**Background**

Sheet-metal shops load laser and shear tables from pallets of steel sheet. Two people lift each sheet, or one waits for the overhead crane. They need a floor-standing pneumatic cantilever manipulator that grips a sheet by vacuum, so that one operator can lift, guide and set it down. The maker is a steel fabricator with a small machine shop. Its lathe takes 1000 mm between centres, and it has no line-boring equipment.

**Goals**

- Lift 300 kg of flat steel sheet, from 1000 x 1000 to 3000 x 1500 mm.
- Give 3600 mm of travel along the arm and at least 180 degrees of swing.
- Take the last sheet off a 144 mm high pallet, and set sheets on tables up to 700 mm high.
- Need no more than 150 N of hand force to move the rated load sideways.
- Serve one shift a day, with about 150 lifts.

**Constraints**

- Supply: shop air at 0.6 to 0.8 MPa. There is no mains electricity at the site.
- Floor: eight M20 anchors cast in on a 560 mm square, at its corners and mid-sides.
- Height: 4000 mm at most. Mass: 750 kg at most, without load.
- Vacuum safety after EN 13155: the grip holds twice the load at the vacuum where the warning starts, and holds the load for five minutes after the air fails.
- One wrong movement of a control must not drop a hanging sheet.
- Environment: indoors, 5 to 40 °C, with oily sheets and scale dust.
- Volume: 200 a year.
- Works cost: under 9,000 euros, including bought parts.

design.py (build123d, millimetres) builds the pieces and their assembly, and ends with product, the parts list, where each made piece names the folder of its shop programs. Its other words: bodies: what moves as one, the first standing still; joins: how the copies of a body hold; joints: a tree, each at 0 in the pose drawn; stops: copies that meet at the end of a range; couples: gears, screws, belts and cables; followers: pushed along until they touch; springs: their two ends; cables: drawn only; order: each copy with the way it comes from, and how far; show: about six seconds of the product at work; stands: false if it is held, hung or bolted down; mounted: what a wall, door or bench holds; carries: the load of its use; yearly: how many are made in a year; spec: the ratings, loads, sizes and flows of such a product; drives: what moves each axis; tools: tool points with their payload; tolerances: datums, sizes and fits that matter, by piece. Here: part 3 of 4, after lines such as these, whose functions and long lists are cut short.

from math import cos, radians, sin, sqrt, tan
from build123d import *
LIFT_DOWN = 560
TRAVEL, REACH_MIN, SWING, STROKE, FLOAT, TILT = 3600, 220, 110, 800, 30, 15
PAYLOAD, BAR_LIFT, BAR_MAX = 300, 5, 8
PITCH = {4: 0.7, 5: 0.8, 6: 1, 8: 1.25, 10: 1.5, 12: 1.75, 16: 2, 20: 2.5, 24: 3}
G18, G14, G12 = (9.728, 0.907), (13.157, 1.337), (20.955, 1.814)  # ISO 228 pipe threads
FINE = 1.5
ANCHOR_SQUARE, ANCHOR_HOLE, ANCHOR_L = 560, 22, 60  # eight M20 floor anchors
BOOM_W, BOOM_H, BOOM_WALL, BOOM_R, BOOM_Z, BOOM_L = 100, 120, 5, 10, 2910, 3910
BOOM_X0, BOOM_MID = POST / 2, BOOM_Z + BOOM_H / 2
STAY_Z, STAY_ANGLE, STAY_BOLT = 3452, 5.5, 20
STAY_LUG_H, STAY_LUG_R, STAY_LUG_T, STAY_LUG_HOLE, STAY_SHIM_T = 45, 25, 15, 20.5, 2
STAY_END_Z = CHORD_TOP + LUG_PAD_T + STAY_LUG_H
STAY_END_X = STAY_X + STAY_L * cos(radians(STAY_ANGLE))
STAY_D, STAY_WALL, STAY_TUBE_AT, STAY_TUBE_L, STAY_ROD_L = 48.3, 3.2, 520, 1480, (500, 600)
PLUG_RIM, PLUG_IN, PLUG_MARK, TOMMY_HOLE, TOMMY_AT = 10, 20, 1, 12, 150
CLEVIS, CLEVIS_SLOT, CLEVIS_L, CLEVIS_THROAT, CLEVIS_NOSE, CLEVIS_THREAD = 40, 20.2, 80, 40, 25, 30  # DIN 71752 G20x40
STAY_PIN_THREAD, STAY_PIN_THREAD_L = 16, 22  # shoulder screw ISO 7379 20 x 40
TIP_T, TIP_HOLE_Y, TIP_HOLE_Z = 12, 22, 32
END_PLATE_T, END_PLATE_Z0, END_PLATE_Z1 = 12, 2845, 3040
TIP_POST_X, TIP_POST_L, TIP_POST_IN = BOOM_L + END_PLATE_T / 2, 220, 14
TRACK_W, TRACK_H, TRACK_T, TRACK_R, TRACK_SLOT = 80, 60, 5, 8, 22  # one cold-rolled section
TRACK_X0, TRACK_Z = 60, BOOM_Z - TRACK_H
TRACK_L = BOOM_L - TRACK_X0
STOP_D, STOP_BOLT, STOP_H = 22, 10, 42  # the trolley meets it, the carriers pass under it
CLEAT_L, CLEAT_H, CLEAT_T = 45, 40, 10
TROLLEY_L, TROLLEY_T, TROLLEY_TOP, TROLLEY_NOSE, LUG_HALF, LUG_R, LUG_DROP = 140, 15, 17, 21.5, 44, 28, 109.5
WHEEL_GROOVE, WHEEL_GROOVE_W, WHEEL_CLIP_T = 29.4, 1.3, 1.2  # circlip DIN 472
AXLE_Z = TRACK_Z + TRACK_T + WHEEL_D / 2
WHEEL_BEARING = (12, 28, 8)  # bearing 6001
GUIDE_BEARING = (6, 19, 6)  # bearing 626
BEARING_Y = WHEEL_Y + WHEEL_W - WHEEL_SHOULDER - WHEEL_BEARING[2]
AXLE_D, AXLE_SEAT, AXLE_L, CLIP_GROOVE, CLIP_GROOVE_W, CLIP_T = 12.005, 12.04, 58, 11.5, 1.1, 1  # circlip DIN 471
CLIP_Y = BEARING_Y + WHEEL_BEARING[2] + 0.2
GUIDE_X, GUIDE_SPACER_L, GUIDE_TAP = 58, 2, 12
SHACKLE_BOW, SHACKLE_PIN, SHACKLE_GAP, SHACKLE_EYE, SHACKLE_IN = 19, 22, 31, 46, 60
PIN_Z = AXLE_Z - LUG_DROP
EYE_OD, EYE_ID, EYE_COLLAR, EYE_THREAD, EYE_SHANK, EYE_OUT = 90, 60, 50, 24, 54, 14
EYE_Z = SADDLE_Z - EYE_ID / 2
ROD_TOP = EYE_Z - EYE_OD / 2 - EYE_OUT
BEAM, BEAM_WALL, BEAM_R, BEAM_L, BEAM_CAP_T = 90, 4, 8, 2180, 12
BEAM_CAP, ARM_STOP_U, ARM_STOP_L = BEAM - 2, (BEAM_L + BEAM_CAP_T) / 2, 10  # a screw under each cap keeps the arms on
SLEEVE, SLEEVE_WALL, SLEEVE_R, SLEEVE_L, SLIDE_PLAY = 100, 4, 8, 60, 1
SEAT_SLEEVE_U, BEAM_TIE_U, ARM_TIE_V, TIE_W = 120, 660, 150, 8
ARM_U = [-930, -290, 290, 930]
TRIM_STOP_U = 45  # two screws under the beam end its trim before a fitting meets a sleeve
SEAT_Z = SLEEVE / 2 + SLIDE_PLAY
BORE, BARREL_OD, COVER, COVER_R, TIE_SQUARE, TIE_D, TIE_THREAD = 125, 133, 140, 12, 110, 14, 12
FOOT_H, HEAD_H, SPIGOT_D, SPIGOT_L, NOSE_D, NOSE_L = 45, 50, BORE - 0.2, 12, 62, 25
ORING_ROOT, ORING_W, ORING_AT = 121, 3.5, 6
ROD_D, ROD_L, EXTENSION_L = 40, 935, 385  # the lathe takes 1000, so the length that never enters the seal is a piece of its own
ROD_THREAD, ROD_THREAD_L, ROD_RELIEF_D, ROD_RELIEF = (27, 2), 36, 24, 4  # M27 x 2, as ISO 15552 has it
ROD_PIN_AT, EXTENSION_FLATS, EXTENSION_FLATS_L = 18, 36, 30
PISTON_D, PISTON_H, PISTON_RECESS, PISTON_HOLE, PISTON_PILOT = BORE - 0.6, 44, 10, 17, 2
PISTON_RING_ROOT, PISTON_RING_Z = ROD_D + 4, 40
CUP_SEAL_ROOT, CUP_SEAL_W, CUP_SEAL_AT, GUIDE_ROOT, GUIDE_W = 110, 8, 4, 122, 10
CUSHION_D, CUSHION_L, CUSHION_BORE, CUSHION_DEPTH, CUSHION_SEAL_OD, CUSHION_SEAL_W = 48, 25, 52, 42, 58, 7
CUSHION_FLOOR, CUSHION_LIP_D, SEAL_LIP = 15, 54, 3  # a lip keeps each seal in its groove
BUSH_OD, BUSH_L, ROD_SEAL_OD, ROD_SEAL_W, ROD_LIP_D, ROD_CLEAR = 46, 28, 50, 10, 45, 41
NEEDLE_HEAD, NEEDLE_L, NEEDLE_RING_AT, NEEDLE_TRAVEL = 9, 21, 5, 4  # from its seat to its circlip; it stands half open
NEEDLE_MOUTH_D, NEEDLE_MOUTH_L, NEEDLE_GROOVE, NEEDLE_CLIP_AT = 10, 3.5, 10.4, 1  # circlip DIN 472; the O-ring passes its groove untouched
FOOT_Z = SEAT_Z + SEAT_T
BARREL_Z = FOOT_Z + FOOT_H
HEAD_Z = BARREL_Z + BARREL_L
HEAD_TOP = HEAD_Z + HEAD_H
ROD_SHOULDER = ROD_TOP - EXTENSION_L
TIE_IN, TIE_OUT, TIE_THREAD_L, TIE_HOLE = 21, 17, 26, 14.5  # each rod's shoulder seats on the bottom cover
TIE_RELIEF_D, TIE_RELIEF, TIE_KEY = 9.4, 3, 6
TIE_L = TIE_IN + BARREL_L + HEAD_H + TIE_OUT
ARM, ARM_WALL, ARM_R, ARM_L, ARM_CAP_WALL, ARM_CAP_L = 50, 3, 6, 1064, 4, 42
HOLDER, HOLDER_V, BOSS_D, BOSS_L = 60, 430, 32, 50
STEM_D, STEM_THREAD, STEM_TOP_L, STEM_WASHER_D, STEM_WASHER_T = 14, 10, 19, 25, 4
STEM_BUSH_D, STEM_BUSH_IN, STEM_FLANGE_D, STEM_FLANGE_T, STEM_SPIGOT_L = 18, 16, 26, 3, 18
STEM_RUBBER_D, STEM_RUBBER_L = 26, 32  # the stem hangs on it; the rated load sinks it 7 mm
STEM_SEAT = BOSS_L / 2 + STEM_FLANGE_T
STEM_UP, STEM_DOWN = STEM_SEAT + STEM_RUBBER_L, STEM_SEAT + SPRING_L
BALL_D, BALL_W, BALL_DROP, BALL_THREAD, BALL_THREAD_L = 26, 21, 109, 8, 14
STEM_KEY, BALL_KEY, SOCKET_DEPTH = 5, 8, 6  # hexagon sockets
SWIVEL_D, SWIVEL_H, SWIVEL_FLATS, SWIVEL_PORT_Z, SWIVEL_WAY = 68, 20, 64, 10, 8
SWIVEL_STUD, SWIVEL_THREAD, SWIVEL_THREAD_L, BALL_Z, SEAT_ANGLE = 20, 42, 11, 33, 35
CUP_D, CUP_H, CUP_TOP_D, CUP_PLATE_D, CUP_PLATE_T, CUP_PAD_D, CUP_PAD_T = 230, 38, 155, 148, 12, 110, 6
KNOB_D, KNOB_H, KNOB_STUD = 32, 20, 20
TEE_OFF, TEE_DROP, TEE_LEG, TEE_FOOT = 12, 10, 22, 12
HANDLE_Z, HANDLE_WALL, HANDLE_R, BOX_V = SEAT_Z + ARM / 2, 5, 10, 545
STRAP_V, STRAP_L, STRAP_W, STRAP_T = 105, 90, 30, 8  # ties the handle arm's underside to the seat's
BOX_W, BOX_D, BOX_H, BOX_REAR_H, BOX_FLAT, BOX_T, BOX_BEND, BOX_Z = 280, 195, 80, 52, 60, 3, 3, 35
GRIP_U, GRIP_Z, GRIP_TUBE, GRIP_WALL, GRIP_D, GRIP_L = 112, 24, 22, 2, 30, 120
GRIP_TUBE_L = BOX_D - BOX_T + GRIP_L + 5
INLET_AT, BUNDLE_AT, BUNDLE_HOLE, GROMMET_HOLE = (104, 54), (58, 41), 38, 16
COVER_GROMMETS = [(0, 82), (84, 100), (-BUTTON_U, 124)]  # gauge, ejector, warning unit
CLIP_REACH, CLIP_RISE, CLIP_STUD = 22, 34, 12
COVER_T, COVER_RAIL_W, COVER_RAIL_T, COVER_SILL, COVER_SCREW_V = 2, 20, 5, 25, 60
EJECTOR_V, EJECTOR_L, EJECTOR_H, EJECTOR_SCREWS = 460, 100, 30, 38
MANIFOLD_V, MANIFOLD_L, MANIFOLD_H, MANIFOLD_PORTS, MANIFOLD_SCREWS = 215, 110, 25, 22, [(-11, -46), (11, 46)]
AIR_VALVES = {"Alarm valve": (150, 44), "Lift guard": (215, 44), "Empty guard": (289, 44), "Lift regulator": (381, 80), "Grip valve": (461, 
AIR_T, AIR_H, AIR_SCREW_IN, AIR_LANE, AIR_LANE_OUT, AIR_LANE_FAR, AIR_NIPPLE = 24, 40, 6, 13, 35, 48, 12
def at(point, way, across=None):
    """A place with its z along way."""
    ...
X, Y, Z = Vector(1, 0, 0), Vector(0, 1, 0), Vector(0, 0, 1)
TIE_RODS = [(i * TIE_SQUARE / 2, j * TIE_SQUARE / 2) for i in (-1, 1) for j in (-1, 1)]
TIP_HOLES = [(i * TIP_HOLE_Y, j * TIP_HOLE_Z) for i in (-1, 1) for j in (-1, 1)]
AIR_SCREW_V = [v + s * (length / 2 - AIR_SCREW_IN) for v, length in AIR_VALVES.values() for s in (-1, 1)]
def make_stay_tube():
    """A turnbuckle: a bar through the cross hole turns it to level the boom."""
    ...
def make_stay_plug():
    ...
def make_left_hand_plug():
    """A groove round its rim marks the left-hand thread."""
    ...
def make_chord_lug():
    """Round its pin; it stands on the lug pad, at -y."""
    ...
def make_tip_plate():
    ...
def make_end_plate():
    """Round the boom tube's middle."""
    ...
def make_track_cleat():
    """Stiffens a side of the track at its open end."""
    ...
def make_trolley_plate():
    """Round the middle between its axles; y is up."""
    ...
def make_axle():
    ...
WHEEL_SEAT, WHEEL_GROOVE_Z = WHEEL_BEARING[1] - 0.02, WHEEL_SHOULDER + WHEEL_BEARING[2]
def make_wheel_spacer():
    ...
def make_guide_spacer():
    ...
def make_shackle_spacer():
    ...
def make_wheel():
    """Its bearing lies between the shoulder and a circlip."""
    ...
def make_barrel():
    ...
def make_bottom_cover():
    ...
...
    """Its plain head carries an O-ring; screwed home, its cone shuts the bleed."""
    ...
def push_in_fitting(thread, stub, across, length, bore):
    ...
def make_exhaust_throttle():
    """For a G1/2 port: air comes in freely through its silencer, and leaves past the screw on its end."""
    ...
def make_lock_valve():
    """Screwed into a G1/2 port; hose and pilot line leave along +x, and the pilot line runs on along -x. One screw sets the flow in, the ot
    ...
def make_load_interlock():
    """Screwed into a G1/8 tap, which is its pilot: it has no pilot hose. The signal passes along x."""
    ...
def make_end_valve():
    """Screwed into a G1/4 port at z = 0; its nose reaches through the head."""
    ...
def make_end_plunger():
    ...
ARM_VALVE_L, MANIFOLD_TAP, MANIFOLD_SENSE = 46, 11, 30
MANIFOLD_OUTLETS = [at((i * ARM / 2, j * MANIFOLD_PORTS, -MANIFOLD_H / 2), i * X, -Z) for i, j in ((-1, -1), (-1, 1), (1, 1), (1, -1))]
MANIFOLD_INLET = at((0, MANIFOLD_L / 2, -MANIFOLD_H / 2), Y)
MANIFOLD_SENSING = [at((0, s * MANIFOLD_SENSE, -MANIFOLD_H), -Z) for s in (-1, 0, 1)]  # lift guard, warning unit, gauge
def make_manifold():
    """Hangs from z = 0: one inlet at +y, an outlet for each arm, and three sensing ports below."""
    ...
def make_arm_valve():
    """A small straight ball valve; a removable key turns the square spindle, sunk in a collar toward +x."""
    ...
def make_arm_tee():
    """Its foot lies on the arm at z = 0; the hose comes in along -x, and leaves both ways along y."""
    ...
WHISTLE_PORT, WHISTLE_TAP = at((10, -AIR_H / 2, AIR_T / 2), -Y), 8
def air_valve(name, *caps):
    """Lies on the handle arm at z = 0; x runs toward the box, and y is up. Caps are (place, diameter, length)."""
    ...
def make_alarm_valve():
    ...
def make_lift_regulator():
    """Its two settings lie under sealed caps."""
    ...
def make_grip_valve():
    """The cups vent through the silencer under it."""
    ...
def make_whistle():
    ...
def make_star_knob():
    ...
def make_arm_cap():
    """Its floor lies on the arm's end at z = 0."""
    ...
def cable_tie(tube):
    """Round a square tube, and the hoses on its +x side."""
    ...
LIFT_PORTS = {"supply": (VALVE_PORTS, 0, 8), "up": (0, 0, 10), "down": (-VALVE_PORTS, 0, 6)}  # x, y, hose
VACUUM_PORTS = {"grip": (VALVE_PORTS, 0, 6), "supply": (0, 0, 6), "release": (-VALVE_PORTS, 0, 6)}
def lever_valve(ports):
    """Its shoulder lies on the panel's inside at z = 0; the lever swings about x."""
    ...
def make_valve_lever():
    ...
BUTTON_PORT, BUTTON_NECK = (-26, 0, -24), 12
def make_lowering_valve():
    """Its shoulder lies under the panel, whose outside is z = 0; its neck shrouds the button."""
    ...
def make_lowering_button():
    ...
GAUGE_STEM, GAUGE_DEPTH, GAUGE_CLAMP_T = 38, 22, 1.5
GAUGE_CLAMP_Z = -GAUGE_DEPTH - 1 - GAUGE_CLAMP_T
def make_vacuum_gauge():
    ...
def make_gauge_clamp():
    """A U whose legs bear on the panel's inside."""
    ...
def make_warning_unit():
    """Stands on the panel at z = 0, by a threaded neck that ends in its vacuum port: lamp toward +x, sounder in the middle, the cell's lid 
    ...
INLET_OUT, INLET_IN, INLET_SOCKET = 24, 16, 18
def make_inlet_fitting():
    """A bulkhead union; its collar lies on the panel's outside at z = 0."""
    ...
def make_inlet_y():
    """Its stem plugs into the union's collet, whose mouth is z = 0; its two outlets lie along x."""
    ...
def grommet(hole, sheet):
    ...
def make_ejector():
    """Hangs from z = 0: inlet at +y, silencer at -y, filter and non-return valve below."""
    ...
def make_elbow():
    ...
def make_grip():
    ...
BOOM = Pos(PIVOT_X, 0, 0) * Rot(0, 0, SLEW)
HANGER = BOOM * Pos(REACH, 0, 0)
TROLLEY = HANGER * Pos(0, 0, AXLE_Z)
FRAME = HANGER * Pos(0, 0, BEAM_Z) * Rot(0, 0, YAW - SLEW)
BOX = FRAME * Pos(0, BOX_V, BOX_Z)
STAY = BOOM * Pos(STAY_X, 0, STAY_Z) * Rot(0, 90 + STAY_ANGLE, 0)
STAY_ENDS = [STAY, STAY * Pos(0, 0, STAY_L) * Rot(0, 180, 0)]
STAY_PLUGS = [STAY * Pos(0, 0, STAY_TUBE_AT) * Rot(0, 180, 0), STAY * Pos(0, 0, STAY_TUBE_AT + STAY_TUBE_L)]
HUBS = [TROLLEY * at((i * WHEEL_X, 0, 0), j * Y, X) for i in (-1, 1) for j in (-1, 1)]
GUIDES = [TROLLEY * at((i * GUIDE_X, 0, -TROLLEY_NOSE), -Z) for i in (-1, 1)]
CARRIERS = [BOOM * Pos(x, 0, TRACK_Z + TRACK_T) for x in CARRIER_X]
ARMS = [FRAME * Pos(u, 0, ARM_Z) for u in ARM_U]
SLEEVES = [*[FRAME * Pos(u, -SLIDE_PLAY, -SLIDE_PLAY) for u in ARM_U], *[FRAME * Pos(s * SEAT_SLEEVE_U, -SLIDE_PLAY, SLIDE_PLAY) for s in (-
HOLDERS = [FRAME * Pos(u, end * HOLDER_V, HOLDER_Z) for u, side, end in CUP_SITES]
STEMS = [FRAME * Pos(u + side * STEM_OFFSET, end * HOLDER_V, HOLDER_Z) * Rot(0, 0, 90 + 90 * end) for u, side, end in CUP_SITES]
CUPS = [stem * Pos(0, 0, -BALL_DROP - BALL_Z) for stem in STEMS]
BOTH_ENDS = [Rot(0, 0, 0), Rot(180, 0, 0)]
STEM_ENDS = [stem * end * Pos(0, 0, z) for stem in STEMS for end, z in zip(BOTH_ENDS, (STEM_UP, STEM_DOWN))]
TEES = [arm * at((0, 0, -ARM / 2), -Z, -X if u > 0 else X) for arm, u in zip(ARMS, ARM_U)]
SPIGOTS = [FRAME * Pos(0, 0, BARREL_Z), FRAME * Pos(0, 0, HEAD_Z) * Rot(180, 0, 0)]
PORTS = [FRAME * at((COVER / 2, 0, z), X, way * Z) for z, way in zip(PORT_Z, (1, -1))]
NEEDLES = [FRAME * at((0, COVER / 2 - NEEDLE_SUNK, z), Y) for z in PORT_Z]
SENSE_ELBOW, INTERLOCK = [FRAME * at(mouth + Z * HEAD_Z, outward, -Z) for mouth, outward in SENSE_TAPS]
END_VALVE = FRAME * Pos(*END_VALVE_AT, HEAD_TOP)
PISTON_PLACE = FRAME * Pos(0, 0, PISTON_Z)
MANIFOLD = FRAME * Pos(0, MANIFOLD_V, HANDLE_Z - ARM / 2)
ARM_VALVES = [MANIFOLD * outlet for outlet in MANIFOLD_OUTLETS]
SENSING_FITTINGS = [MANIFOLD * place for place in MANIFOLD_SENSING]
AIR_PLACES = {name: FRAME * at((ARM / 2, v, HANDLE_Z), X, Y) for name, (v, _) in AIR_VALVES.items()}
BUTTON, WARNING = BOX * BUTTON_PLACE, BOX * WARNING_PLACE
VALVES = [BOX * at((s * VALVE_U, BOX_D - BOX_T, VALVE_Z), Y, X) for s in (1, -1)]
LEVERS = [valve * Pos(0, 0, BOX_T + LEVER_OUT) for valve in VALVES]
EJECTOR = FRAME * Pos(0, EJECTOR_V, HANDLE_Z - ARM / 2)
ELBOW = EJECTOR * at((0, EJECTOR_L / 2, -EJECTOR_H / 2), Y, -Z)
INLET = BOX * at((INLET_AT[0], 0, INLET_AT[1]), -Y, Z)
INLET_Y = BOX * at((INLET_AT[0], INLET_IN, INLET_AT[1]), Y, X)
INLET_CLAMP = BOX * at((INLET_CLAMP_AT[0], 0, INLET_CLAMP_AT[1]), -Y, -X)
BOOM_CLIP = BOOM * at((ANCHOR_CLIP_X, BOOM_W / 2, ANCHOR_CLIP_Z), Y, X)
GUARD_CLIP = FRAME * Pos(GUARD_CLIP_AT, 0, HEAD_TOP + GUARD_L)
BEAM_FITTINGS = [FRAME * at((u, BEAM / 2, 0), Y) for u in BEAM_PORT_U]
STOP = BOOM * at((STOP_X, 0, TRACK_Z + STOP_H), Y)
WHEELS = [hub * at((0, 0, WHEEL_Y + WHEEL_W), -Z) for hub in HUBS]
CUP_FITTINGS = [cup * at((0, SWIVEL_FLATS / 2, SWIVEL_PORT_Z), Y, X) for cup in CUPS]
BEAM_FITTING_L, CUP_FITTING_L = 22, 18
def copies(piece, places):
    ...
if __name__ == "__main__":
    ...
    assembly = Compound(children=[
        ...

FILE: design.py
        BOOM * at((STAY_END_X, STAY_LUG_T / 2, STAY_END_Z), -Y, X) * make_chord_lug(),  # Chord lug-1
        STAY * Pos(0, 0, STAY_TUBE_AT) * make_stay_tube(),  # Stay tube-1
        STAY_PLUGS[0] * make_stay_plug(),  # Stay plug-1
        STAY_PLUGS[1] * make_left_hand_plug(),  # Left-hand plug-1
        STAY_ENDS[0] * Pos(0, 0, CLEVIS_L - CLEVIS_THREAD + STAY_ROD_L[0]) * stud(STAY_BOLT, STAY_ROD_L[0]),  # Stay rod-1
        STAY_ENDS[1] * Pos(0, 0, CLEVIS_L - CLEVIS_THREAD + STAY_ROD_L[1]) * stud(STAY_BOLT, STAY_ROD_L[1]),  # Left-hand rod-1
        STAY_ENDS[0] * make_clevis(),  # Stay clevis-1
        STAY_ENDS[1] * make_clevis(),  # Left-hand clevis-1
        *copies(nut(STAY_BOLT, 30, 10), [STAY_PLUGS[0] * Pos(0, 0, PLUG_RIM), STAY_ENDS[0] * Pos(0, 0, CLEVIS_L)]),  # Stay nut
        *copies(nut(STAY_BOLT, 30, 10), [STAY_PLUGS[1] * Pos(0, 0, PLUG_RIM), STAY_ENDS[1] * Pos(0, 0, CLEVIS_L)]),  # Left-hand nut
        *copies(ring(STAY_BOLT + 0.2, 28, STAY_SHIM_T), [end * at((0, s * STAY_LUG_T / 2, 0), s * Y) for end in STAY_ENDS for s in (-1, 1)]),  # Stay shim
        *copies(shoulder_screw(STAY_BOLT, CLEVIS, STAY_PIN_THREAD, STAY_PIN_THREAD_L, 30, 14, 10), [end * at((0, CLEVIS / 2, 0), Y) for end in STAY_ENDS]),  # Stay bolt
        *copies(nut(STAY_PIN_THREAD, 24, 14.8, 4.8), [end * at((0, -CLEVIS / 2, 0), -Y) for end in STAY_ENDS]),  # Stay locknut
        BOOM * at((BOOM_L - TIP_T, 0, BOOM_MID), X, Y) * make_tip_plate(),  # Tip plate-1
        BOOM * at((BOOM_L, 0, BOOM_MID), X, Y) * make_end_plate(),  # End plate-1
        *copies(hex_bolt(8, 25, 13, 5.3), [BOOM * at((BOOM_L + END_PLATE_T, y, BOOM_MID + z), X) for y, z in TIP_HOLES]),  # End plate screw, thread lock
        BOOM * Pos(TIP_POST_X, 0, END_PLATE_Z1 + TIP_POST_L - TIP_POST_IN) * stud(8, TIP_POST_L),  # Tip post-1
        BOOM * Pos(TIP_POST_X, 0, END_PLATE_Z1) * nut(8, 13, 24),  # Tip post nut-1
        BOOM_CLIP * make_boom_clamp(),  # Boom hose clamp-1
        BOOM * Pos(TRACK_X0, 0, TRACK_Z) * make_track(),  # Track-1
        *copies(make_track_cleat(), [BOOM * at((BOOM_L - 5 - CLEAT_L / 2, s * TRACK_W / 2, TRACK_Z + TRACK_H / 2), s * Y, X) for s in (-1, 1)]),  # Track cleat
        STOP * make_stop_bush(),  # Stop bush-1
        STOP * at((0, 0, -TRACK_W / 2), -Z) * hex_bolt(STOP_BOLT, 100, 16, 6.4),  # Stop bolt-1
        STOP * Pos(0, 0, TRACK_W / 2) * ring(10.5, 20, 2),  # Stop washer-1
        STOP * Pos(0, 0, TRACK_W / 2 + 2) * nut(STOP_BOLT, 16, 8.4, 3),  # Stop locknut-1
        BOOM * at((BOOM_L, 0, AXLE_Z), -X) * make_tip_buffer(),  # Tip buffer-1
        BOOM * at((BOOM_L + END_PLATE_T, 0, AXLE_Z), X) * nut(8, 13, 6.8, 2.4),  # Tip buffer nut-1
        *copies(make_hose_carrier(), CARRIERS),  # Hose carrier
        TROLLEY * at((0, TROLLEY_T / 2, 0), -Y, X) * make_trolley_plate(),  # Trolley plate-1
        *copies(make_axle(), HUBS[::2]),  # Axle
        *copies(make_wheel_spacer(), [hub * Pos(0, 0, TROLLEY_T / 2) for hub in HUBS]),  # Wheel spacer
        *copies(ring(WHEEL_BEARING[0], 17.1, WHEEL_BEARING[2]), [hub * Pos(0, 0, BEARING_Y) for hub in HUBS]),  # Wheel bearing inner
        *copies(ring(17.7, *WHEEL_BEARING[1:]), [hub * Pos(0, 0, BEARING_Y) for hub in HUBS]),  # Wheel bearing outer
        *copies(make_wheel(), WHEELS),  # Wheel
        *copies(split_ring(24, WHEEL_GROOVE, WHEEL_CLIP_T, 6), [wheel * Pos(0, 0, WHEEL_GROOVE_Z) for wheel in WHEELS]),  # Wheel clip
        *copies(split_ring(CLIP_GROOVE, 15.1, CLIP_T, 2), [hub * Pos(0, 0, CLIP_Y) for hub in HUBS]),  # Axle clip
        *copies(make_guide_spacer(), GUIDES),  # Guide spacer
        *copies(ring(GUIDE_BEARING[0], 10.2, GUIDE_BEARING[2]), [guide * Pos(0, 0, GUIDE_SPACER_L) for guide in GUIDES]),  # Guide roller inner
        *copies(ring(10.3, *GUIDE_BEARING[1:]), [guide * Pos(0, 0, GUIDE_SPACER_L) for guide in GUIDES]),  # Guide roller outer
        *copies(screw(6, 16, 10, 6, 5), [guide * Pos(0, 0, GUIDE_SPACER_L + GUIDE_BEARING[2]) for guide in GUIDES]),  # Guide screw, thread lock
        HANGER * Pos(0, 0, PIN_Z) * make_shackle_bow(),  # Shackle bow-1
        HANGER * at((0, SHACKLE_HALF, PIN_Z), Y) * make_shackle_pin(),  # Shackle pin-1
        HANGER * at((0, -SHACKLE_HALF, PIN_Z), -Y) * nut(SHACKLE_PIN, 32, 14, 5),  # Shackle locknut-1
        *copies(make_shackle_spacer(), [HANGER * at((0, s * (TROLLEY_T / 2 + 0.4), PIN_Z), s * Y) for s in (-1, 1)]),  # Shackle spacer
        HANGER * Pos(0, 0, EYE_Z) * make_swivel_eye(),  # Swivel eye-1
        HANGER * Pos(0, 0, EYE_Z) * make_swivel_stud(),  # Swivel stud-1
        HANGER * Pos(0, 0, ROD_TOP) * nut(EYE_THREAD, 36, 12),  # Swivel nut-1
        HANGER * at((0, -ROD_D / 2, ROD_TOP - ROD_PIN_AT), Y) * split_ring(3.6, 6, ROD_D, 1),  # Swivel pin-1
        HANGER * Pos(0, 0, ROD_SHOULDER) * make_rod_extension(),  # Rod extension-1
        HANGER * at((0, -ROD_D / 2, ROD_SHOULDER + ROD_PIN_AT), Y) * split_ring(3.6, 6, ROD_D, 1),  # Extension pin-1
        HANGER * Pos(0, 0, ROD_SHOULDER - ROD_L) * make_piston_rod(),  # Piston rod-1
        PISTON_PLACE * make_piston(),  # Piston-1
        *copies(lip_seal(CUP_SEAL_ROOT, BORE + 1.6, CUP_SEAL_W - 0.5), [PISTON_PLACE * Pos(0, 0, PISTON_H / 2) * end * Pos(0, 0, PISTON_H / 2 - CUP_SEAL_AT - CUP_SEAL_W) for end in BOTH_ENDS]),  # Piston seal
        PISTON_PLACE * Pos(0, 0, (PISTON_H - GUIDE_W) / 2) * split_ring(GUIDE_ROOT, BORE - 0.06, GUIDE_W - 0.3, 3),  # Piston guide ring-1
        PISTON_PLACE * Pos(0, 0, PISTON_RING_Z) * o_ring(39.5, 2.5),  # Piston O-ring-1
        PISTON_PLACE * at((0, 0, PISTON_PILOT), -Z) * make_cushion_plug(),  # Cushion plug-1
        PISTON_PLACE * at((0, 0, PISTON_PILOT - CUSHION_FLOOR), -Z) * screw(16, 80, 24, 16, 14),  # Piston screw, thread lock-1

        FRAME * Pos(0, 0, FOOT_Z) * make_bottom_cover(),  # Bottom cover-1
        FRAME * Pos(0, 0, BARREL_Z) * make_barrel(),  # Cylinder barrel-1
        FRAME * Pos(0, 0, HEAD_Z) * make_head_cover(),  # Head cover-1
        *copies(o_ring(120, 2.5), [spigot * Pos(0, 0, ORING_AT) for spigot in SPIGOTS]),  # Barrel O-ring
        *copies(lip_seal(CUSHION_D - 1, CUSHION_SEAL_OD + 0.2, CUSHION_SEAL_W - 0.5), [spigot * Pos(0, 0, SPIGOT_L - SEAL_LIP - CUSHION_SEAL_W) for spigot in SPIGOTS]),  # Cushion seal
        *copies(make_cushion_needle(), NEEDLES),  # Cushion needle
        *copies(o_ring(5.5, 1.5), [needle * Pos(0, 0, -NEEDLE_RING_AT) for needle in NEEDLES]),  # Needle O-ring
        *copies(split_ring(6.4, NEEDLE_GROOVE, CLIP_T, 2), [needle * Pos(0, 0, NEEDLE_TRAVEL / 2) for needle in NEEDLES]),  # Needle clip
        FRAME * Pos(0, 0, HEAD_Z + BUSH_Z) * make_rod_bush(),  # Rod bush-1
        FRAME * at((0, 0, HEAD_Z + ROD_SEAL_TOP), -Z) * lip_seal(ROD_D - 1, ROD_SEAL_OD + 0.2, ROD_SEAL_W - 0.5),  # Rod seal-1
        *copies(make_tie_rod(), [FRAME * Pos(x, y, BARREL_Z - TIE_IN) for x, y in TIE_RODS]),  # Tie rod, thread lock
        *copies(ring(13, 24, 2.5), [FRAME * Pos(x, y, HEAD_TOP) for x, y in TIE_RODS]),  # Tie rod washer
        *copies(nut(12, 18, 10.8), [FRAME * Pos(x, y, HEAD_TOP + 2.5) for x, y in TIE_RODS]),  # Tie rod nut
        FRAME * Pos(0, 0, HEAD_TOP) * make_rod_guard(),  # Rod guard-1
        GUARD_CLIP * make_guard_clip(),  # Guard hose clip-1
        PORTS[0] * make_exhaust_throttle(),  # Exhaust throttle-1
        PORTS[1] * make_lock_valve(),  # Lock valve-1
        SENSE_ELBOW * make_elbow(),  # Sensing elbow-1
        INTERLOCK * make_load_interlock(),  # Load interlock-1
        END_VALVE * make_end_valve(),  # Stroke-end valve-1
        END_VALVE * make_end_plunger(),  # Stroke-end plunger-1
        FRAME * Pos(0, 0, SEAT_Z) * make_cylinder_seat(),  # Cylinder seat-1
        *copies(screw(12, 30, 18, 12, 10), [FRAME * at((x, y, SEAT_Z), -Z) for x, y in TIE_RODS]),  # Seat screw, thread lock
        FRAME * make_main_beam(),  # Main beam-1
        *copies(make_beam_cap(), [FRAME * at((s * BEAM_L / 2, 0, 0), s * X, -Z) for s in (-1, 1)]),  # Beam cap
        *copies(screw(6, ARM_STOP_L, 10, 6, 5), [FRAME * at((s * ARM_STOP_U, 0, -BEAM_CAP / 2), -Z) for s in (-1, 1)]),  # Arm stop screw, thread lock
        *copies(screw(6, 10, 10, 6, 5), [FRAME * at((s * TRIM_STOP_U, 0, -BEAM / 2), -Z) for s in (-1, 1)]),  # Trim stop screw, thread lock
        *copies(make_beam_sleeve(), SLEEVES),  # Beam sleeve
        *copies(nut(8, 14, 6.5), [sleeve * at((0, -SLEEVE / 2, 0), -Y) for sleeve in SLEEVES]),  # Sleeve nut
        *copies(set_screw(8, 12, 4), [FRAME * at((u, -BEAM / 2 - 12, -SLIDE_PLAY), -Y) for u in ARM_U]),  # Arm set screw
        *copies(make_cross_arm(), ARMS),  # Cross arm
        *copies(make_arm_cap(), [arm * at((0, s * ARM_L / 2, 0), s * Y, X) for arm in ARMS for s in (-1, 1)]),  # Arm cap
        *copies(make_arm_tee(), TEES),  # Arm tee
        *copies(screw(4, 16, 7, 4, 3), [tee * Pos(0, 0, TEE_FOOT) for tee in TEES]),  # Tee screw
        *copies(make_holder_sleeve(), HOLDERS),  # Holder sleeve
        *copies(nut(8, 14, 6.5), [holder * Pos(0, 0, HOLDER / 2) for holder in HOLDERS]),  # Holder nut
        *copies(make_holder_boss(), STEMS),  # Holder boss
        *copies(make_star_knob(), [*[holder * Pos(0, 0, ARM / 2 - SLIDE_PLAY + KNOB_STUD) for holder in HOLDERS], *[FRAME * at((s * SEAT_SLEEVE_U, -BEAM / 2 - KNOB_STUD, SLIDE_PLAY), -Y) for s in (-1, 1)]]),  # Star knob
        *copies(make_stem_bush(), [stem * end * Pos(0, 0, BOSS_L / 2) for stem in STEMS for end in BOTH_ENDS]),  # Stem bush
        *copies(make_stem_spring(), [stem * at((0, 0, -STEM_SEAT), -Z) for stem in STEMS]),  # Stem spring
        *copies(ring(STEM_BUSH_D + 0.2, STEM_RUBBER_D, STEM_RUBBER_L), [stem * Pos(0, 0, STEM_SEAT) for stem in STEMS]),  # Stem buffer
        *copies(make_cup_stem(), STEMS),  # Cup stem
        *copies(ring(10.5, STEM_WASHER_D, STEM_WASHER_T), STEM_ENDS),  # Stem washer
        *copies(nut(10, 16, 8.4, 3), [end * Pos(0, 0, STEM_WASHER_T) for end in STEM_ENDS]),  # Stem locknut
        *copies(make_stem_ball(), [stem * Pos(0, 0, -BALL_DROP) for stem in STEMS]),  # Stem ball, thread lock
        *copies(make_swivel_cap(), [cup * Pos(0, 0, SWIVEL_H) for cup in CUPS]),  # Swivel cap, thread lock
        *copies(make_swivel_base(), CUPS),  # Swivel base, thread lock
        *copies(o_ring(20, 2.5), [cup * Pos(0, 0, -1) for cup in CUPS]),  # Cup O-ring
        *copies(make_cup_plate(), CUPS),  # Cup plate
        *copies(make_suction_cup(), CUPS),  # Suction cup
        *copies(push_in_fitting(G18, 7, 14, CUP_FITTING_L, 6), CUP_FITTINGS),  # Cup fitting
        *copies(push_in_fitting(G14, 8, 17, BEAM_FITTING_L, 8), [*BEAM_FITTINGS[::2], MANIFOLD * MANIFOLD_INLET]),  # Vacuum fitting
        BEAM_FITTINGS[1] * push_in_fitting(G14, 8, 17, BEAM_FITTING_L, 4),  # Alarm fitting-1
        *copies(push_in_fitting(G18, 7, 14, CUP_FITTING_L, 4), SENSING_FITTINGS),  # Sensing fitting
        MANIFOLD * make_manifold(),  # Manifold-1
        *copies(screw(5, 30, 8.5, 5, 4), [MANIFOLD * at((u, v, -MANIFOLD_H), -Z) for u, v in MANIFOLD_SCREWS]),  # Manifold screw
        *copies(make_arm_valve(), ARM_VALVES),  # Arm valve
        *copies(cable_tie(BEAM), [FRAME * at((s * BEAM_TIE_U, 0, 0), X, Y) for s in (-1, 1)]),  # Beam cable tie
        *copies(cable_tie(ARM), [arm * at((0, -ARM_TIE_V, 0), Y, -Z) for arm in ARMS[1:3]]),  # Arm cable tie
        FRAME * Pos(0, 0, HANDLE_Z) * make_handle_arm(),  # Handle arm-1
        FRAME * Pos(0, STRAP_V, SEAT_Z - STRAP_T) * make_handle_strap(),  # Handle strap-1
        AIR_PLACES["Alarm valve"] * make_alarm_valve(),  # Alarm valve-1
        AIR_PLACES["Alarm valve"] * WHISTLE_PORT * make_whistle(),  # Whistle-1
        AIR_PLACES["Lift guard"] * air_valve("Lift guard"),  # Lift guard-1
        AIR_PLACES["Empty guard"] * air_valve("Empty guard"),  # Empty guard-1
        AIR_PLACES["Lift regulator"] * make_lift_regulator(),  # Lift regulator-1
        AIR_PLACES["Grip valve"] * make_grip_valve(),  # Grip valve-1
        *copies(screw(5, 30, 8.5, 5, 4), [FRAME * at((ARM / 2 + AIR_T, v, HANDLE_Z), X) for v in AIR_SCREW_V]),  # Valve screw
        BOX * make_box_hood(),  # Box hood-1
        *copies(make_box_side(), [BOX * at((u, 0, 0), X, Y) for u in (-BOX_W / 2, BOX_W / 2 - BOX_T)]),  # Box side
        BOX * make_box_frame(),  # Box frame-1
        BOX * Pos(0, BOX_D / 2, -COVER_T) * make_box_cover(),  # Box cover-1
        *copies(screw(5, 8, 9.5, 2.75, 3, True), [BOX * at((u, v, -COVER_T), -Z) for u, v in COVER_SCREWS]),  # Cover screw
        *copies(make_grip_tube(), [BOX * at((s * GRIP_U, BOX_T, GRIP_Z), Y) for s in (-1, 1)]),  # Grip tube
        *copies(make_grip(), [BOX * at((s * GRIP_U, BOX_T + GRIP_TUBE_L - GRIP_L, GRIP_Z), Y) for s in (-1, 1)]),  # Hand grip
        VALVES[0] * lever_valve(LIFT_PORTS),  # Lift valve-1
        LEVERS[0] * make_valve_lever(),  # Lift lever-1
        VALVES[1] * lever_valve(VACUUM_PORTS),  # Vacuum valve-1
        LEVERS[1] * make_valve_lever(),  # Vacuum lever-1
        BUTTON * make_lowering_valve(),  # Lowering valve-1
        BUTTON * make_lowering_button(),  # Lowering button-1
        *copies(nut(22, 27, 5), [*[valve * Pos(0, 0, BOX_T) for valve in VALVES], BUTTON, WARNING * at((0, 0, -BOX_T), -Z, X)]),  # Valve nut
        WARNING * make_warning_unit(),  # Warning unit-1
        BOX * GAUGE_PLACE * make_vacuum_gauge(),  # Vacuum gauge-1
        BOX * GAUGE_PLACE * make_gauge_clamp(),  # Gauge clamp-1
        BOX * GAUGE_PLACE * at((0, 0, GAUGE_CLAMP_Z), -Z) * nut(12, 17, 4),  # Gauge nut-1
        INLET * make_inlet_fitting(),  # Inlet fitting-1
        INLET * at((0, 0, -BOX_T), -Z, X) * nut(22, 27, 5),  # Inlet nut-1
        INLET_Y * make_inlet_y(),  # Inlet Y-1
        INLET_CLAMP * make_inlet_clamp(),  # Inlet hose clamp-1
        INLET_CLAMP * at((0, 0, -BOX_T), -Z) * nut(6, 10, 5.2, 1.8),  # Inlet clamp nut-1
        BOX * at((BUNDLE_AT[0], 0, BUNDLE_AT[1]), Y) * grommet(BUNDLE_HOLE, BOX_T),  # Front grommet-1
        *copies(grommet(GROMMET_HOLE, COVER_T), [BOX * Pos(u, v, -COVER_T) for u, v in COVER_GROMMETS]),  # Cover grommet
        EJECTOR * make_ejector(),  # Vacuum ejector-1
        *copies(screw(5, 35, 8.5, 5, 4), [EJECTOR * at((0, s * EJECTOR_SCREWS, -EJECTOR_H), -Z) for s in (-1, 1)]),  # Ejector screw
        ELBOW * make_elbow(),  # Ejector elbow-1
    ])


# ---- The product
def spot(place, x=0, y=0, z=0):
    return [round(v, 3) for v in (place * Pos(x, y, z)).position]


def way(place, x=0, y=0, z=0):
    return [round(v, 6) for v in ((place * Pos(x, y, z)).position - place.position).normalized()]


def each(name, count, first=1):
    return [f"{name}-{i}" for i in range(first, first + count)]


def made(name, material, finish, **more):
    return {name: {"folder": name.split(",")[0].lower().replace(" ", "_").replace("-", "_"), "material": material, "finish": finish, **more}}


def bought(name, what, finish=None, **more):
    return {name: {"bought": what, **({"finish": finish} if finish else {}), **more}}


def thread(male, size, z0, z1, x=0, y=0):
    d, pitch = size if isinstance(size, tuple) else (size, PITCH[size])
    return {"male": male, "d": d, "pitch": pitch, "from": [x, y, z0], "to": [x, y, z1]}


def left_hand(male, z0, z1):
    return {**thread(male, STAY_BOLT, z0, z1), "left": True}


def port(size, place, depth):
    return {"male": False, "d": size[0], "pitch": size[1], "from": spot(place), "to": spot(place, z=-depth)}


def put(names, side=None, travel=0, **more):
    return {"put": [names] if isinstance(names, str) else names, **({"from": side, "travel": travel} if side else {}), **more}


def group(name, *steps):
    return {"group": name, "steps": list(steps)}


def back(direction):
    return [-v for v in direction]


def through(body, place, point, direction):
    return [body, spot(place, *point), way(place, *direction)]


def hose(d, *stations):
    return {"d": d, "finish": "#e6dcd8 plastic", "through": list(stations)}


S235, S355, C45, ALLOY = "mild steel S235", "structural steel S355", "steel C45", "alloy steel 42CrMo4"
ALUMINIUM, BRONZE, STAINLESS = "aluminium 6061-T6", "phosphor bronze", "stainless steel 303"
BLACK, ORANGE, RED, BLACK_PLASTIC, RUBBER, ZINC = "#15171b paint", "#f2582a paint", "#e0283c paint", "black plastic", "black rubber", "zinc steel"
UP, DOWN, FRONT = [0, 0, 1], [0, 0, -1], [1, 0, 0]
OUT, ASIDE, U, V = way(BOOM, 1), way(BOOM, 0, 1), way(FRAME, 1), way(FRAME, 0, 1)
LIFT_UP = STROKE - LIFT_DOWN
LIFT_FORCE = round(3.1416 / 4 * (BORE ** 2 - ROD_D ** 2) * BAR_LIFT / 10, -2)  # newtons, on the rod side
FOUR, EIGHT, STAY_HANDS = range(1, 5), range(1, 9), ("Stay", "Left-hand")
LEVER_VALVE = "hand lever valve 5/3, spring centred, centre exhausted, 10 bar"
BUTTON_VALVE = "shrouded push-button valve 2/2, spring return, 10 bar"
END_VALVE_UNIT = "screw-in stroke-end valve 3/2 G1/4, normally open, plunger with spring return, 10 bar"
PIVOT_BEARING = "spherical roller bearing 22208 E, 40 x 80 x 23"

PIECES = {
    **made("Base plate", S355, BLACK), **made("Column", S355, BLACK), **made("Column cap", S235, BLACK), **made("Gusset", S235, BLACK),
    **made("Pivot bracket", S355, BLACK), **made("Lower rib", S235, BLACK), **made("Upper rib", S235, BLACK),
    **made("Stub pin", C45, "blackened steel"), **made("Slew pad", "TPU", BLACK_PLASTIC),
    **made("Bearing block", S355, ORANGE), **made("Root post", S355, ORANGE), **made("Boom tube", S355, ORANGE), **made("Upper chord", S355, ORANGE),
    **made("Chord cap", S235, ORANGE), **made("Side plate", S235, ORANGE), **made("Root lug", S355, ORANGE), **made("Chord lug", S355, ORANGE), **made("Lug pad", S355, ORANGE),
    **made("Stay tube", S235, ZINC), **made("Stay plug", S235, ZINC, threads=[thread(False, STAY_BOLT, -PLUG_IN, PLUG_RIM)]),
    **made("Left-hand plug", S235, ZINC, threads=[left_hand(False, -PLUG_IN, PLUG_RIM)]),
    **made("Tip plate", S235, ORANGE), **made("Track cleat", S235, ORANGE),
    **made("End plate", S235, BLACK, threads=[port((8, PITCH[8]), at((0, END_PLATE_Z1 - BOOM_MID, END_PLATE_T / 2), Y), TIP_POST_IN + 3)]),
    **made("Trolley plate", S355, BLACK), **made("Axle", C45, "blackened steel"), **made("Wheel", ALLOY, "blackened steel"),
    **made("Wheel spacer", STAINLESS, "stainless steel"), **made("Guide spacer", STAINLESS, "stainless steel"), **made("Shackle spacer", STAINLESS, "stainless steel"),
    **made("Piston rod", "hardened shaft steel", "chrome", threads=[thread(True, ROD_THREAD, ROD_L + ROD_RELIEF, ROD_TIP)]),
    **made("Rod extension", C45, "chrome", threads=[thread(False, ROD_THREAD, 0, EXTENSION_TAPS[0][2])]),
    **made("Piston", ALUMINIUM, "aluminium"), **made("Cushion plug", ALUMINIUM, "aluminium"),
    **made("Bottom cover", ALUMINIUM, "#25282e paint", threads=[thread(False, TIE_THREAD, 0, FOOT_H, x, y) for x, y in TIE_RODS]),
    **made("Head cover", ALUMINIUM, "#25282e paint"), **made("Cylinder barrel", "aluminium 6063-T6", "aluminium"), **made("Rod bush", BRONZE, "bronze"),
    **made("Tie rod, thread lock", C45, ZINC, threads=[thread(True, TIE_THREAD, 0, TIE_IN - TIE_RELIEF), thread(True, TIE_THREAD, TIE_L - TIE_THREAD_L, TIE_L)]),
    **made("Rod guard", "TPU", "#ee3348 plastic"),
    **made("Cylinder seat", S235, ORANGE), **made("Main beam", S355, ORANGE), **made("Beam cap", S235, ORANGE), **made("Beam sleeve", S235, ORANGE),
    **made("Cross arm", S355, ORANGE), **made("Holder sleeve", S235, ORANGE), **made("Holder boss", S235, ORANGE),
    **made("Stem bush", BRONZE, "bronze"), **made("Stem spring", "stainless steel 304", "stainless steel"),
    **made("Cup stem", ALLOY, "nickel", threads=[thread(True, BALL_THREAD, STEM_Z0, BALL_TOP - 2), thread(True, STEM_THREAD, BALL_TOP, -STEM_DOWN - STEM_RELIEF),
                                                 thread(True, STEM_THREAD, STEM_UP + STEM_RELIEF, STEM_Z1)]),
    **made("Stem ball, thread lock", STAINLESS, "stainless steel", threads=[thread(False, BALL_THREAD, SOCKET_DEPTH - BALL_W / 2, BALL_W / 2)]),
    **made("Swivel cap, thread lock", ALUMINIUM, "aluminium", threads=[thread(False, (SWIVEL_THREAD, FINE), 0, SWIVEL_THREAD_L)]),
    **made("Swivel base, thread lock", ALUMINIUM, "aluminium", threads=[thread(True, (SWIVEL_THREAD, FINE), SWIVEL_H + RELIEF, SWIVEL_TOP), thread(True, (SWIVEL_STUD, FINE), -CUP_PLATE_T, -RELIEF)]),
    **made("Cup plate", ALUMINIUM, "aluminium", threads=[thread(False, (SWIVEL_STUD, FINE), -CUP_PLATE_T, -2)]),
    **made("Suction cup", "rubber NBR", RUBBER),
    **made("Handle arm", S235, ORANGE), **made("Handle strap", S235, ORANGE), **made("Box hood", S235, ORANGE), **made("Box side", S235, ORANGE), **made("Box frame", S235, ORANGE),
    **made("Box cover", S235, ORANGE), **made("Grip tube", S235, ORANGE),

    # The anchors are 580 long and cast into the foundation; only what stands above the floor is drawn
    **bought("Anchor stud", f"ROD M20x{ANCHOR_L}", "blackened steel"), **bought("Anchor washer", "ISO7089 M20", "blackened steel"), **bought("Anchor nut", "ISO4032 M20", "blackened steel"),
    **bought("Slew pad washer", "ISO7089 M8", "blackened steel"), **bought("Slew pad screw, thread lock", "ISO4762 M8x20"),
    **bought("Service unit", "air service unit G1/2, 10 bar: lockable valve, 40 um filter-regulator, gauge", "#c9ccd0 paint", grams=1100),
    **bought("Service unit screw", "ISO4762 M6x16"),
    **bought("Stub pin screw, thread lock", "ISO4762 M10x30", "blackened steel"),
    **bought("Pivot bearing inner", PIVOT_BEARING, "steel", grams=350), **bought("Pivot bearing outer", PIVOT_BEARING, "steel", grams=180),
    **bought("Pivot seal", "radial shaft seal 50 x 80 x 8", RUBBER, material="rubber NBR", grams=35),
    **bought("Grease nipple", "grease nipple DIN 71412 A M6", ZINC, grams=4, threads=[thread(True, 6, 0, -6)]),
    **bought("Stay rod", f"ROD M20x{STAY_ROD_L[0]}", ZINC), **bought("Stay nut", "ISO4035 M20", ZINC),
    **bought("Stay clevis", "clevis DIN 71752 G20x40", ZINC, material="steel", grams=550, threads=[thread(False, STAY_BOLT, CLEVIS_THROAT, CLEVIS_L)]),
    **bought("Left-hand rod", f"stud bolt DIN 976 M20-LH x {STAY_ROD_L[1]}", ZINC, material="steel", grams=1250, threads=[left_hand(True, 0, -STAY_ROD_L[1])]),
    **bought("Left-hand nut", "thin nut DIN 439 M20-LH", ZINC, material="steel", grams=35, threads=[left_hand(False, 0, 10)]),
    **bought("Left-hand clevis", "clevis DIN 71752 G20x40-LH", ZINC, material="steel", grams=550, threads=[left_hand(False, CLEVIS_THROAT, CLEVIS_L)]),
    **bought("Stay shim", "shim ring DIN 988 20 x 28 x 2", "steel", material="steel", grams=5),
    **bought("Stay bolt", "shoulder screw ISO 7379 20 x 40, M16", ZINC, material="steel", grams=200, threads=[thread(True, STAY_PIN_THREAD, -CLEVIS, -CLEVIS - STAY_PIN_THREAD_L)]),
    **bought("Stay locknut", "ISO7040 M16", ZINC),
    **bought("Track", f"cold-rolled enclosed crane track 80 x 60 x 5, {TRACK_L} long, with a hole for the end stop", ORANGE, material="steel", grams=34500),
    **bought("End plate screw, thread lock", "ISO4017 M8x25", "blackened steel"), **bought("Tip post", f"ROD M8x{TIP_POST_L}", ZINC),
    **bought("Tip post nut", "coupling nut DIN 6334 M8", "blackened steel", material="steel", grams=19, threads=[thread(False, 8, 0, 24)]),
    **bought("Boom hose clamp", "hose clamp 12, M5 stud", BLACK_PLASTIC, grams=16, threads=[thread(True, 5, 0, -8)]),
    **bought("Inlet hose clamp", "offset hose clamp 12, M6 stud", BLACK_PLASTIC, grams=20, threads=[thread(True, 6, 0, -CLIP_STUD)]), **bought("Inlet clamp nut", "ISO7040 M6"),
    **bought("Guard hose clip", "offset hose eye 15, M6 stud", BLACK_PLASTIC, grams=16, threads=[thread(True, 6, 0, -CLIP_STUD)]),
    **bought("Stop bush", "rubber bush 22 x 60 on a steel tube 10 x 14 x 70", RUBBER, grams=55),
    **bought("Stop bolt", "ISO4017 M10x100", "blackened steel"), **bought("Stop washer", "ISO7089 M10"), **bought("Stop locknut", "ISO7040 M10"),
    **bought("Tip buffer", "rubber buffer 25 x 20, M8x23 stud", RUBBER, material="rubber NR", grams=25, threads=[thread(True, 8, 0, -23)]),
    **bought("Tip buffer nut", "ISO7040 M8"),
    **bought("Hose carrier", "festoon carrier for enclosed track, with a hose clamp 12", BLACK_PLASTIC, material="PA6", grams=70),
    **bought("Wheel bearing inner", "BEARING 6001"), **bought("Wheel bearing outer", "BEARING 6001"),
    **bought("Wheel clip", "circlip DIN 472 28 x 1.2", "blackened steel", material="spring steel", grams=2, flexible=True),
    **bought("Axle clip", "circlip DIN 471 12 x 1", "blackened steel", material="spring steel", grams=0.5, flexible=True),
    **bought("Guide roller inner", "BEARING 626"), **bought("Guide roller outer", "BEARING 626"), **bought("Guide screw, thread lock", "ISO4762 M6x16"),
    **bought("Shackle bow", "bolt dee shackle 4.75 t, bow", RED, material="steel", grams=700),
    **bought("Shackle pin", "bolt dee shackle 4.75 t, bolt", ZINC, material="steel", grams=330, threads=[thread(True, (SHACKLE_PIN, 2.5), 4 - 2 * SHACKLE_HALF, -SHACKLE_PIN_L)]),
    **bought("Shackle locknut", "bolt dee shackle 4.75 t, locknut", ZINC, material="steel", grams=65, threads=[thread(False, (SHACKLE_PIN, 2.5), 0, 19)]),
    **bought("Swivel eye", "ball-bearing swivel eye bolt M24, 1.8 t", "blackened steel", material="steel", grams=640),
    **bought("Swivel stud", "ball-bearing swivel eye bolt M24, 1.8 t", "blackened steel", material="steel", grams=240, threads=[thread(True, EYE_THREAD, EYE_FOOT, -EYE_OD / 2 - EYE_SHANK)]),
    **bought("Swivel nut", "ISO4035 M24", ZINC), **bought("Swivel pin", "spring pin ISO 8752 6 x 40", "blackened steel", material="spring steel", grams=6),
    **bought("Extension pin", "spring pin ISO 8752 6 x 40", "blackened steel", material="spring steel", grams=6),
    **bought("Piston seal", "piston lip seal 125 x 110 x 7.5", RUBBER, material="rubber NBR", grams=22),
    **bought("Piston guide ring", "guide strip 9.7 x 1.5, cut to length", "white plastic", material="acetal (POM)", grams=8, flexible=True),
    **bought("Piston O-ring", "ORING 39.5x2.5"), **bought("Piston screw, thread lock", "ISO4762 M16x80"), **bought("Barrel O-ring", "ORING 120x2.5"),
    **bought("Cushion seal", "cushion lip seal 48 x 58 x 6.5", "#d9a520 plastic", material="rubber NBR", grams=7),
    **bought("Cushion needle", "cushion needle M6", "brass", grams=7, threads=[thread(True, 6, -NEEDLE_HEAD, -NEEDLE_L)]), **bought("Needle O-ring", "ORING 5.5x1.5"),
    **bought("Needle clip", "circlip DIN 472 10 x 1", "blackened steel", material="spring steel", grams=0.3, flexible=True),
    **bought("Rod seal", "rod lip seal with wiper 40 x 50 x 9.5", RUBBER, material="rubber NBR", grams=8),
    **bought("Tie rod washer", "ISO7089 M12"), **bought("Tie rod nut", "ISO4032 M12", "blackened steel"), **bought("Seat screw, thread lock", "ISO4762 M12x30", "blackened steel"),
    **bought("Exhaust throttle", "one-way exhaust throttle G1/2 with silencer", "brass", grams=90, threads=[thread(True, G12, 0, -12)]),
    **bought("Sensing elbow", "push-in elbow G1/8 x 6 with a 1.5 mm orifice", "brass", grams=18, threads=[thread(True, G18, 0, -6)]),
    **bought("Lock valve", "pilot-operated lock valve with two one-way throttles G1/2, 10 bar", BLACK_PLASTIC, grams=190, threads=[thread(True, G12, 0, -12)]),
    **bought("Arm set screw", "ISO4026 M8x12", "blackened steel"), **bought("Arm stop screw, thread lock", f"ISO4762 M6x{ARM_STOP_L}"),
    **bought("Trim stop screw, thread lock", "ISO4762 M6x10"),  # the thread lock also seals the beam
    **bought("Arm tee", "push-in tee 8 with a foot", "#23285a plastic", grams=16), **bought("Tee screw", "ISO4762 M4x16"),
    **bought("Stem buffer", "hollow rubber spring 26 x 18 x 32, 70 Shore A, 53 N/mm", RUBBER, material="rubber NR", grams=10),
    **bought("Sleeve nut", "weld nut DIN 929 M8", ORANGE, material="steel", grams=6, threads=[thread(False, 8, 0, 6.5)]),
    **bought("Holder nut", "weld nut DIN 929 M8", ORANGE, material="steel", grams=6, threads=[thread(False, 8, 0, 6.5)]),
    **bought("Arm cap", "square tube cap 50 x 50", BLACK_PLASTIC, material="rubber", grams=45),
    **bought("Star knob", "star knob 32, M8x20 steel stud", BLACK_PLASTIC, grams=22, threads=[thread(True, 8, 0, -KNOB_STUD)]),
    **bought("Stem washer", "heavy washer DIN 7349 M10", ZINC, material="steel", grams=13), **bought("Stem locknut", "ISO7040 M10"), **bought("Cup O-ring", "ORING 20x2.5"),
    **bought("Cup fitting", "push-in fitting G1/8 x 8", "nickel", grams=12, threads=[thread(True, G18, 0, -7)]),
    **bought("Vacuum fitting", "push-in fitting G1/4 x 10", "nickel", grams=20, threads=[thread(True, G14, 0, -8)]),
    **bought("Alarm fitting", "push-in fitting G1/4 x 6", "nickel", grams=18, threads=[thread(True, G14, 0, -8)]),
    **bought("Sensing fitting", "push-in fitting G1/8 x 6", "nickel", grams=10, threads=[thread(True, G18, 0, -7)]),
    **bought("Manifold", "distributor block, G1/4 to 4 x G1/4 and 3 x G1/8", "aluminium", grams=320,
             threads=[*[port(G14, place, MANIFOLD_TAP) for place in (MANIFOLD_INLET, *MANIFOLD_OUTLETS)], *[port(G18, place, MANIFOLD_TAP) for place in MANIFOLD_SENSING]]),
    **bought("Manifold screw", "ISO4762 M5x30"),
    **bought("Arm valve", "ball valve G1/4 with a push-in outlet 8, sunk square spindle for a removable key", "nickel", grams=60, threads=[thread(True, G14, 0, -8)]),
    **bought("Beam cable tie", "cable tie 8 x 450", "white plastic", material="PA6", grams=5, flexible=True),
    **bought("Arm cable tie", "cable tie 8 x 300", "white plastic", material="PA6", grams=3, flexible=True),
    **bought("Cover screw", "ISO7380 M5x8"), **bought("Hand grip", "handlebar grip 22 x 120", RUBBER, material="rubber", grams=50),
    **bought("Lift valve", LEVER_VALVE, "aluminium", grams=260, threads=[thread(True, (22, FINE), 0, 12)]), **bought("Lift lever", LEVER_VALVE, BLACK_PLASTIC, grams=25),
    **bought("Vacuum valve", LEVER_VALVE, "aluminium", grams=260, threads=[thread(True, (22, FINE), 0, 12)]), **bought("Vacuum lever", LEVER_VALVE, "#c0281e plastic", grams=25),
    **bought("Lowering valve", BUTTON_VALVE, "aluminium", grams=80, threads=[thread(True, (22, FINE), -BOX_T, BUTTON_NECK)]), **bought("Lowering button", BUTTON_VALVE, "#e8b80f plastic", grams=4),
    **bought("Grip valve", "vacuum valve 5/2, bistable, two air pilots, without manual override, with silencer", "aluminium", grams=210),
    **bought("Load interlock", "screw-in threshold valve 3/2 G1/8, passes only under 0.3 bar, 10 bar", "aluminium", grams=60, threads=[thread(True, G18, 0, -7)]),
    **bought("Stroke-end valve", END_VALVE_UNIT, "nickel", grams=120, threads=[thread(True, G14, 0, -10)]), **bought("Stroke-end plunger", END_VALVE_UNIT, "stainless steel", grams=3),
    **bought("Empty guard", "vacuum-piloted valve 3/2, normally closed, opens at -50 kPa, 10 bar", "aluminium", grams=130),
    **bought("Warning unit", "vacuum warning unit with its own 9 V cell, 95 dB sounder and lamp, on from -2 to -55 kPa", BLACK_PLASTIC, grams=160, threads=[thread(True, (22, FINE), 0, -12)]),
    **bought("Lift regulator", "twin pressure regulator with return checks, sealed at 5 bar and 1.3 bar", BLACK_PLASTIC, grams=230),
    **bought("Lift guard", "vacuum-piloted selector valve 3/2, switches at -50 kPa, 10 bar", "aluminium", grams=130),
    **bought("Alarm valve", "vacuum-piloted valve 2/2, normally open, shuts at -50 kPa, 10 bar", "aluminium", grams=120, threads=[port(G18, WHISTLE_PORT, WHISTLE_TAP)]),
    **bought("Whistle", "air whistle G1/8, 90 dB, with a check valve of 1 bar", "brass", grams=30, threads=[thread(True, G18, 0, -6)]),
    **bought("Valve screw", "ISO4762 M5x30"),
    **bought("Valve nut", "panel nut M22x1.5", ZINC, material="steel", grams=9, threads=[thread(False, (22, FINE), 0, 5)]),
    **bought("Vacuum gauge", "panel vacuum gauge 50, -100 to 0 kPa", "stainless steel", grams=90, threads=[thread(True, (12, FINE), -GAUGE_DEPTH, -GAUGE_STEM)]),
    **bought("Gauge clamp", "U-clamp for a panel gauge 50", ZINC, material="steel", grams=20),

    **bought("Gauge nut", "panel nut M12x1.5", ZINC, material="steel", grams=4, threads=[thread(False, (12, FINE), 0, 4)]),
    **bought("Inlet fitting", "bulkhead push-in union 12, M22x1.5", "nickel", grams=60, threads=[thread(True, (22, FINE), 0, -INLET_IN)]),
    **bought("Inlet nut", "panel nut M22x1.5", ZINC, material="steel", grams=9, threads=[thread(False, (22, FINE), 0, 5)]),
    **bought("Inlet Y", "plug-in reducing Y, stem 12 to 2 x 8", "#23285a plastic", grams=16),
    **bought("Front grommet", "grommet 32 x 38 for 3 mm sheet", RUBBER, material="rubber", grams=5),
    **bought("Cover grommet", "grommet 10 x 16 for 2 mm sheet", RUBBER, material="rubber", grams=2),
    **bought("Vacuum ejector", "multi-stage vacuum ejector 340 l/min, -85 kPa, with air-saving switch, filter, non-return valve and silencer", "#2a2426 paint", grams=320,
             threads=[port(G18, at((0, EJECTOR_L / 2, -EJECTOR_H / 2), Y), 8)]),
    **bought("Ejector screw", "ISO4762 M5x35"),
    **bought("Ejector elbow", "push-in elbow G1/8 x 8", "brass", grams=18, threads=[thread(True, G18, 0, -6)]),
}

BODIES = {
    "column": ["Column-1"],
    "boom": ["Root post-1", *each("Bearing block", 2), *each("Pivot bearing outer", 2), *each("Pivot seal", 2), *each("Grease nipple", 2), "Boom tube-1", "Upper chord-1",
             "Chord cap-1", *each("Side plate", 6), "Root lug-1", "Lug pad-1", "Chord lug-1", "Stay tube-1",
             *[name for hand in STAY_HANDS for name in (f"{hand} plug-1", f"{hand} rod-1", *each(f"{hand} nut", 2), f"{hand} clevis-1")],
             *each("Stay shim", 4), *each("Stay bolt", 2), *each("Stay locknut", 2), *each("Track cleat", 2), "Tip plate-1", "End plate-1", *each("End plate screw, thread lock", 4),
             "Tip post-1", "Tip post nut-1", "Boom hose clamp-1", "Track-1", "Stop bush-1", "Stop bolt-1", "Stop washer-1", "Stop locknut-1", "Tip buffer-1", "Tip buffer nut-1"],
    **{f"carrier {i}": [f"Hose carrier-{i}"] for i in (1, 2)},
    "trolley": ["Trolley plate-1", *each("Axle", 2), *each("Wheel spacer", 4), *each("Wheel bearing inner", 4), *each("Axle clip", 4),
                *each("Guide spacer", 2), *each("Guide roller inner", 2), *each("Guide screw, thread lock", 2)],
    **{f"wheel {i}": [f"Wheel-{i}", f"Wheel bearing outer-{i}", f"Wheel clip-{i}"] for i in FOUR},
    **{f"guide roller {i}": [f"Guide roller outer-{i}"] for i in (1, 2)},
    "shackle": ["Shackle bow-1", "Shackle pin-1", "Shackle locknut-1", *each("Shackle spacer", 2)],
    "eye": ["Swivel eye-1"],
    "rod": ["Piston rod-1", "Rod extension-1", "Extension pin-1", "Swivel stud-1", "Swivel nut-1", "Swivel pin-1", "Piston-1", *each("Piston seal", 2), "Piston guide ring-1", "Piston O-ring-1",
            "Cushion plug-1", "Piston screw, thread lock-1"],
    "frame": ["Main beam-1", "Bottom cover-1", "Cylinder barrel-1", "Head cover-1", *each("Barrel O-ring", 2), *each("Cushion seal", 2), *each("Cushion needle", 2), *each("Needle O-ring", 2),
              *each("Needle clip", 2), "Load interlock-1", "Stroke-end valve-1", "Rod bush-1", "Rod seal-1", *each("Tie rod, thread lock", 4), *each("Tie rod washer", 4), *each("Tie rod nut", 4), "Rod guard-1", "Guard hose clip-1",
              "Exhaust throttle-1", "Lock valve-1", "Sensing elbow-1", "Cylinder seat-1", *each("Seat screw, thread lock", 4), *each("Beam cap", 2),
              *each("Arm stop screw, thread lock", 2), *each("Trim stop screw, thread lock", 2), *each("Beam sleeve", 2, 5), *each("Sleeve nut", 2, 5),
              *each("Star knob", 2, 9), *each("Vacuum fitting", 3), "Alarm fitting-1", *each("Sensing fitting", 3), "Manifold-1", *each("Manifold screw", 2),
              *each("Arm valve", 4), *each("Beam cable tie", 2), "Handle arm-1", "Handle strap-1", *[f"{name}-1" for name in AIR_VALVES], "Whistle-1", *each("Valve screw", 10),
              "Box hood-1", *each("Box side", 2), "Box frame-1", "Box cover-1", *each("Cover screw", 4), *each("Grip tube", 2), *each("Hand grip", 2),
              "Lift valve-1", "Vacuum valve-1", "Lowering valve-1", *each("Valve nut", 4), "Warning unit-1", "Vacuum gauge-1", "Gauge clamp-1", "Gauge nut-1",
              "Inlet fitting-1", "Inlet nut-1", "Inlet Y-1", "Inlet hose clamp-1", "Inlet clamp nut-1", "Front grommet-1", *each("Cover grommet", 3),
              "Vacuum ejector-1", *each("Ejector screw", 2), "Ejector elbow-1"],
    "lift lever": ["Lift lever-1"], "vacuum lever": ["Vacuum lever-1"], "lowering button": ["Lowering button-1"], "stroke-end plunger": ["Stroke-end plunger-1"],
    **{f"arm {i}": [*[f"{name}-{i}" for name in ("Cross arm", "Beam sleeve", "Sleeve nut", "Arm set screw", "Arm tee", "Tee screw")], *each("Arm cap", 2, 2 * i - 1),
                    *[f"Arm cable tie-{i - 1}"] * (i in (2, 3))] for i in FOUR},
    **{f"holder {i}": [*[f"{name}-{i}" for name in ("Holder sleeve", "Holder nut", "Holder boss", "Star knob", "Stem spring", "Stem buffer")], *each("Stem bush", 2, 2 * i - 1)] for i in EIGHT},
    **{f"stem {i}": [f"Cup stem-{i}", *each("Stem washer", 2, 2 * i - 1), *each("Stem locknut", 2, 2 * i - 1), f"Stem ball, thread lock-{i}"] for i in EIGHT},
    **{f"cup {i}": [f"{name}-{i}" for name in ("Suction cup", "Cup plate", "Cup O-ring", "Swivel base, thread lock", "Swivel cap, thread lock", "Cup fitting")] for i in EIGHT},
}


def joined(how, piece, *others):
    return [[piece, other, how] for other in others]
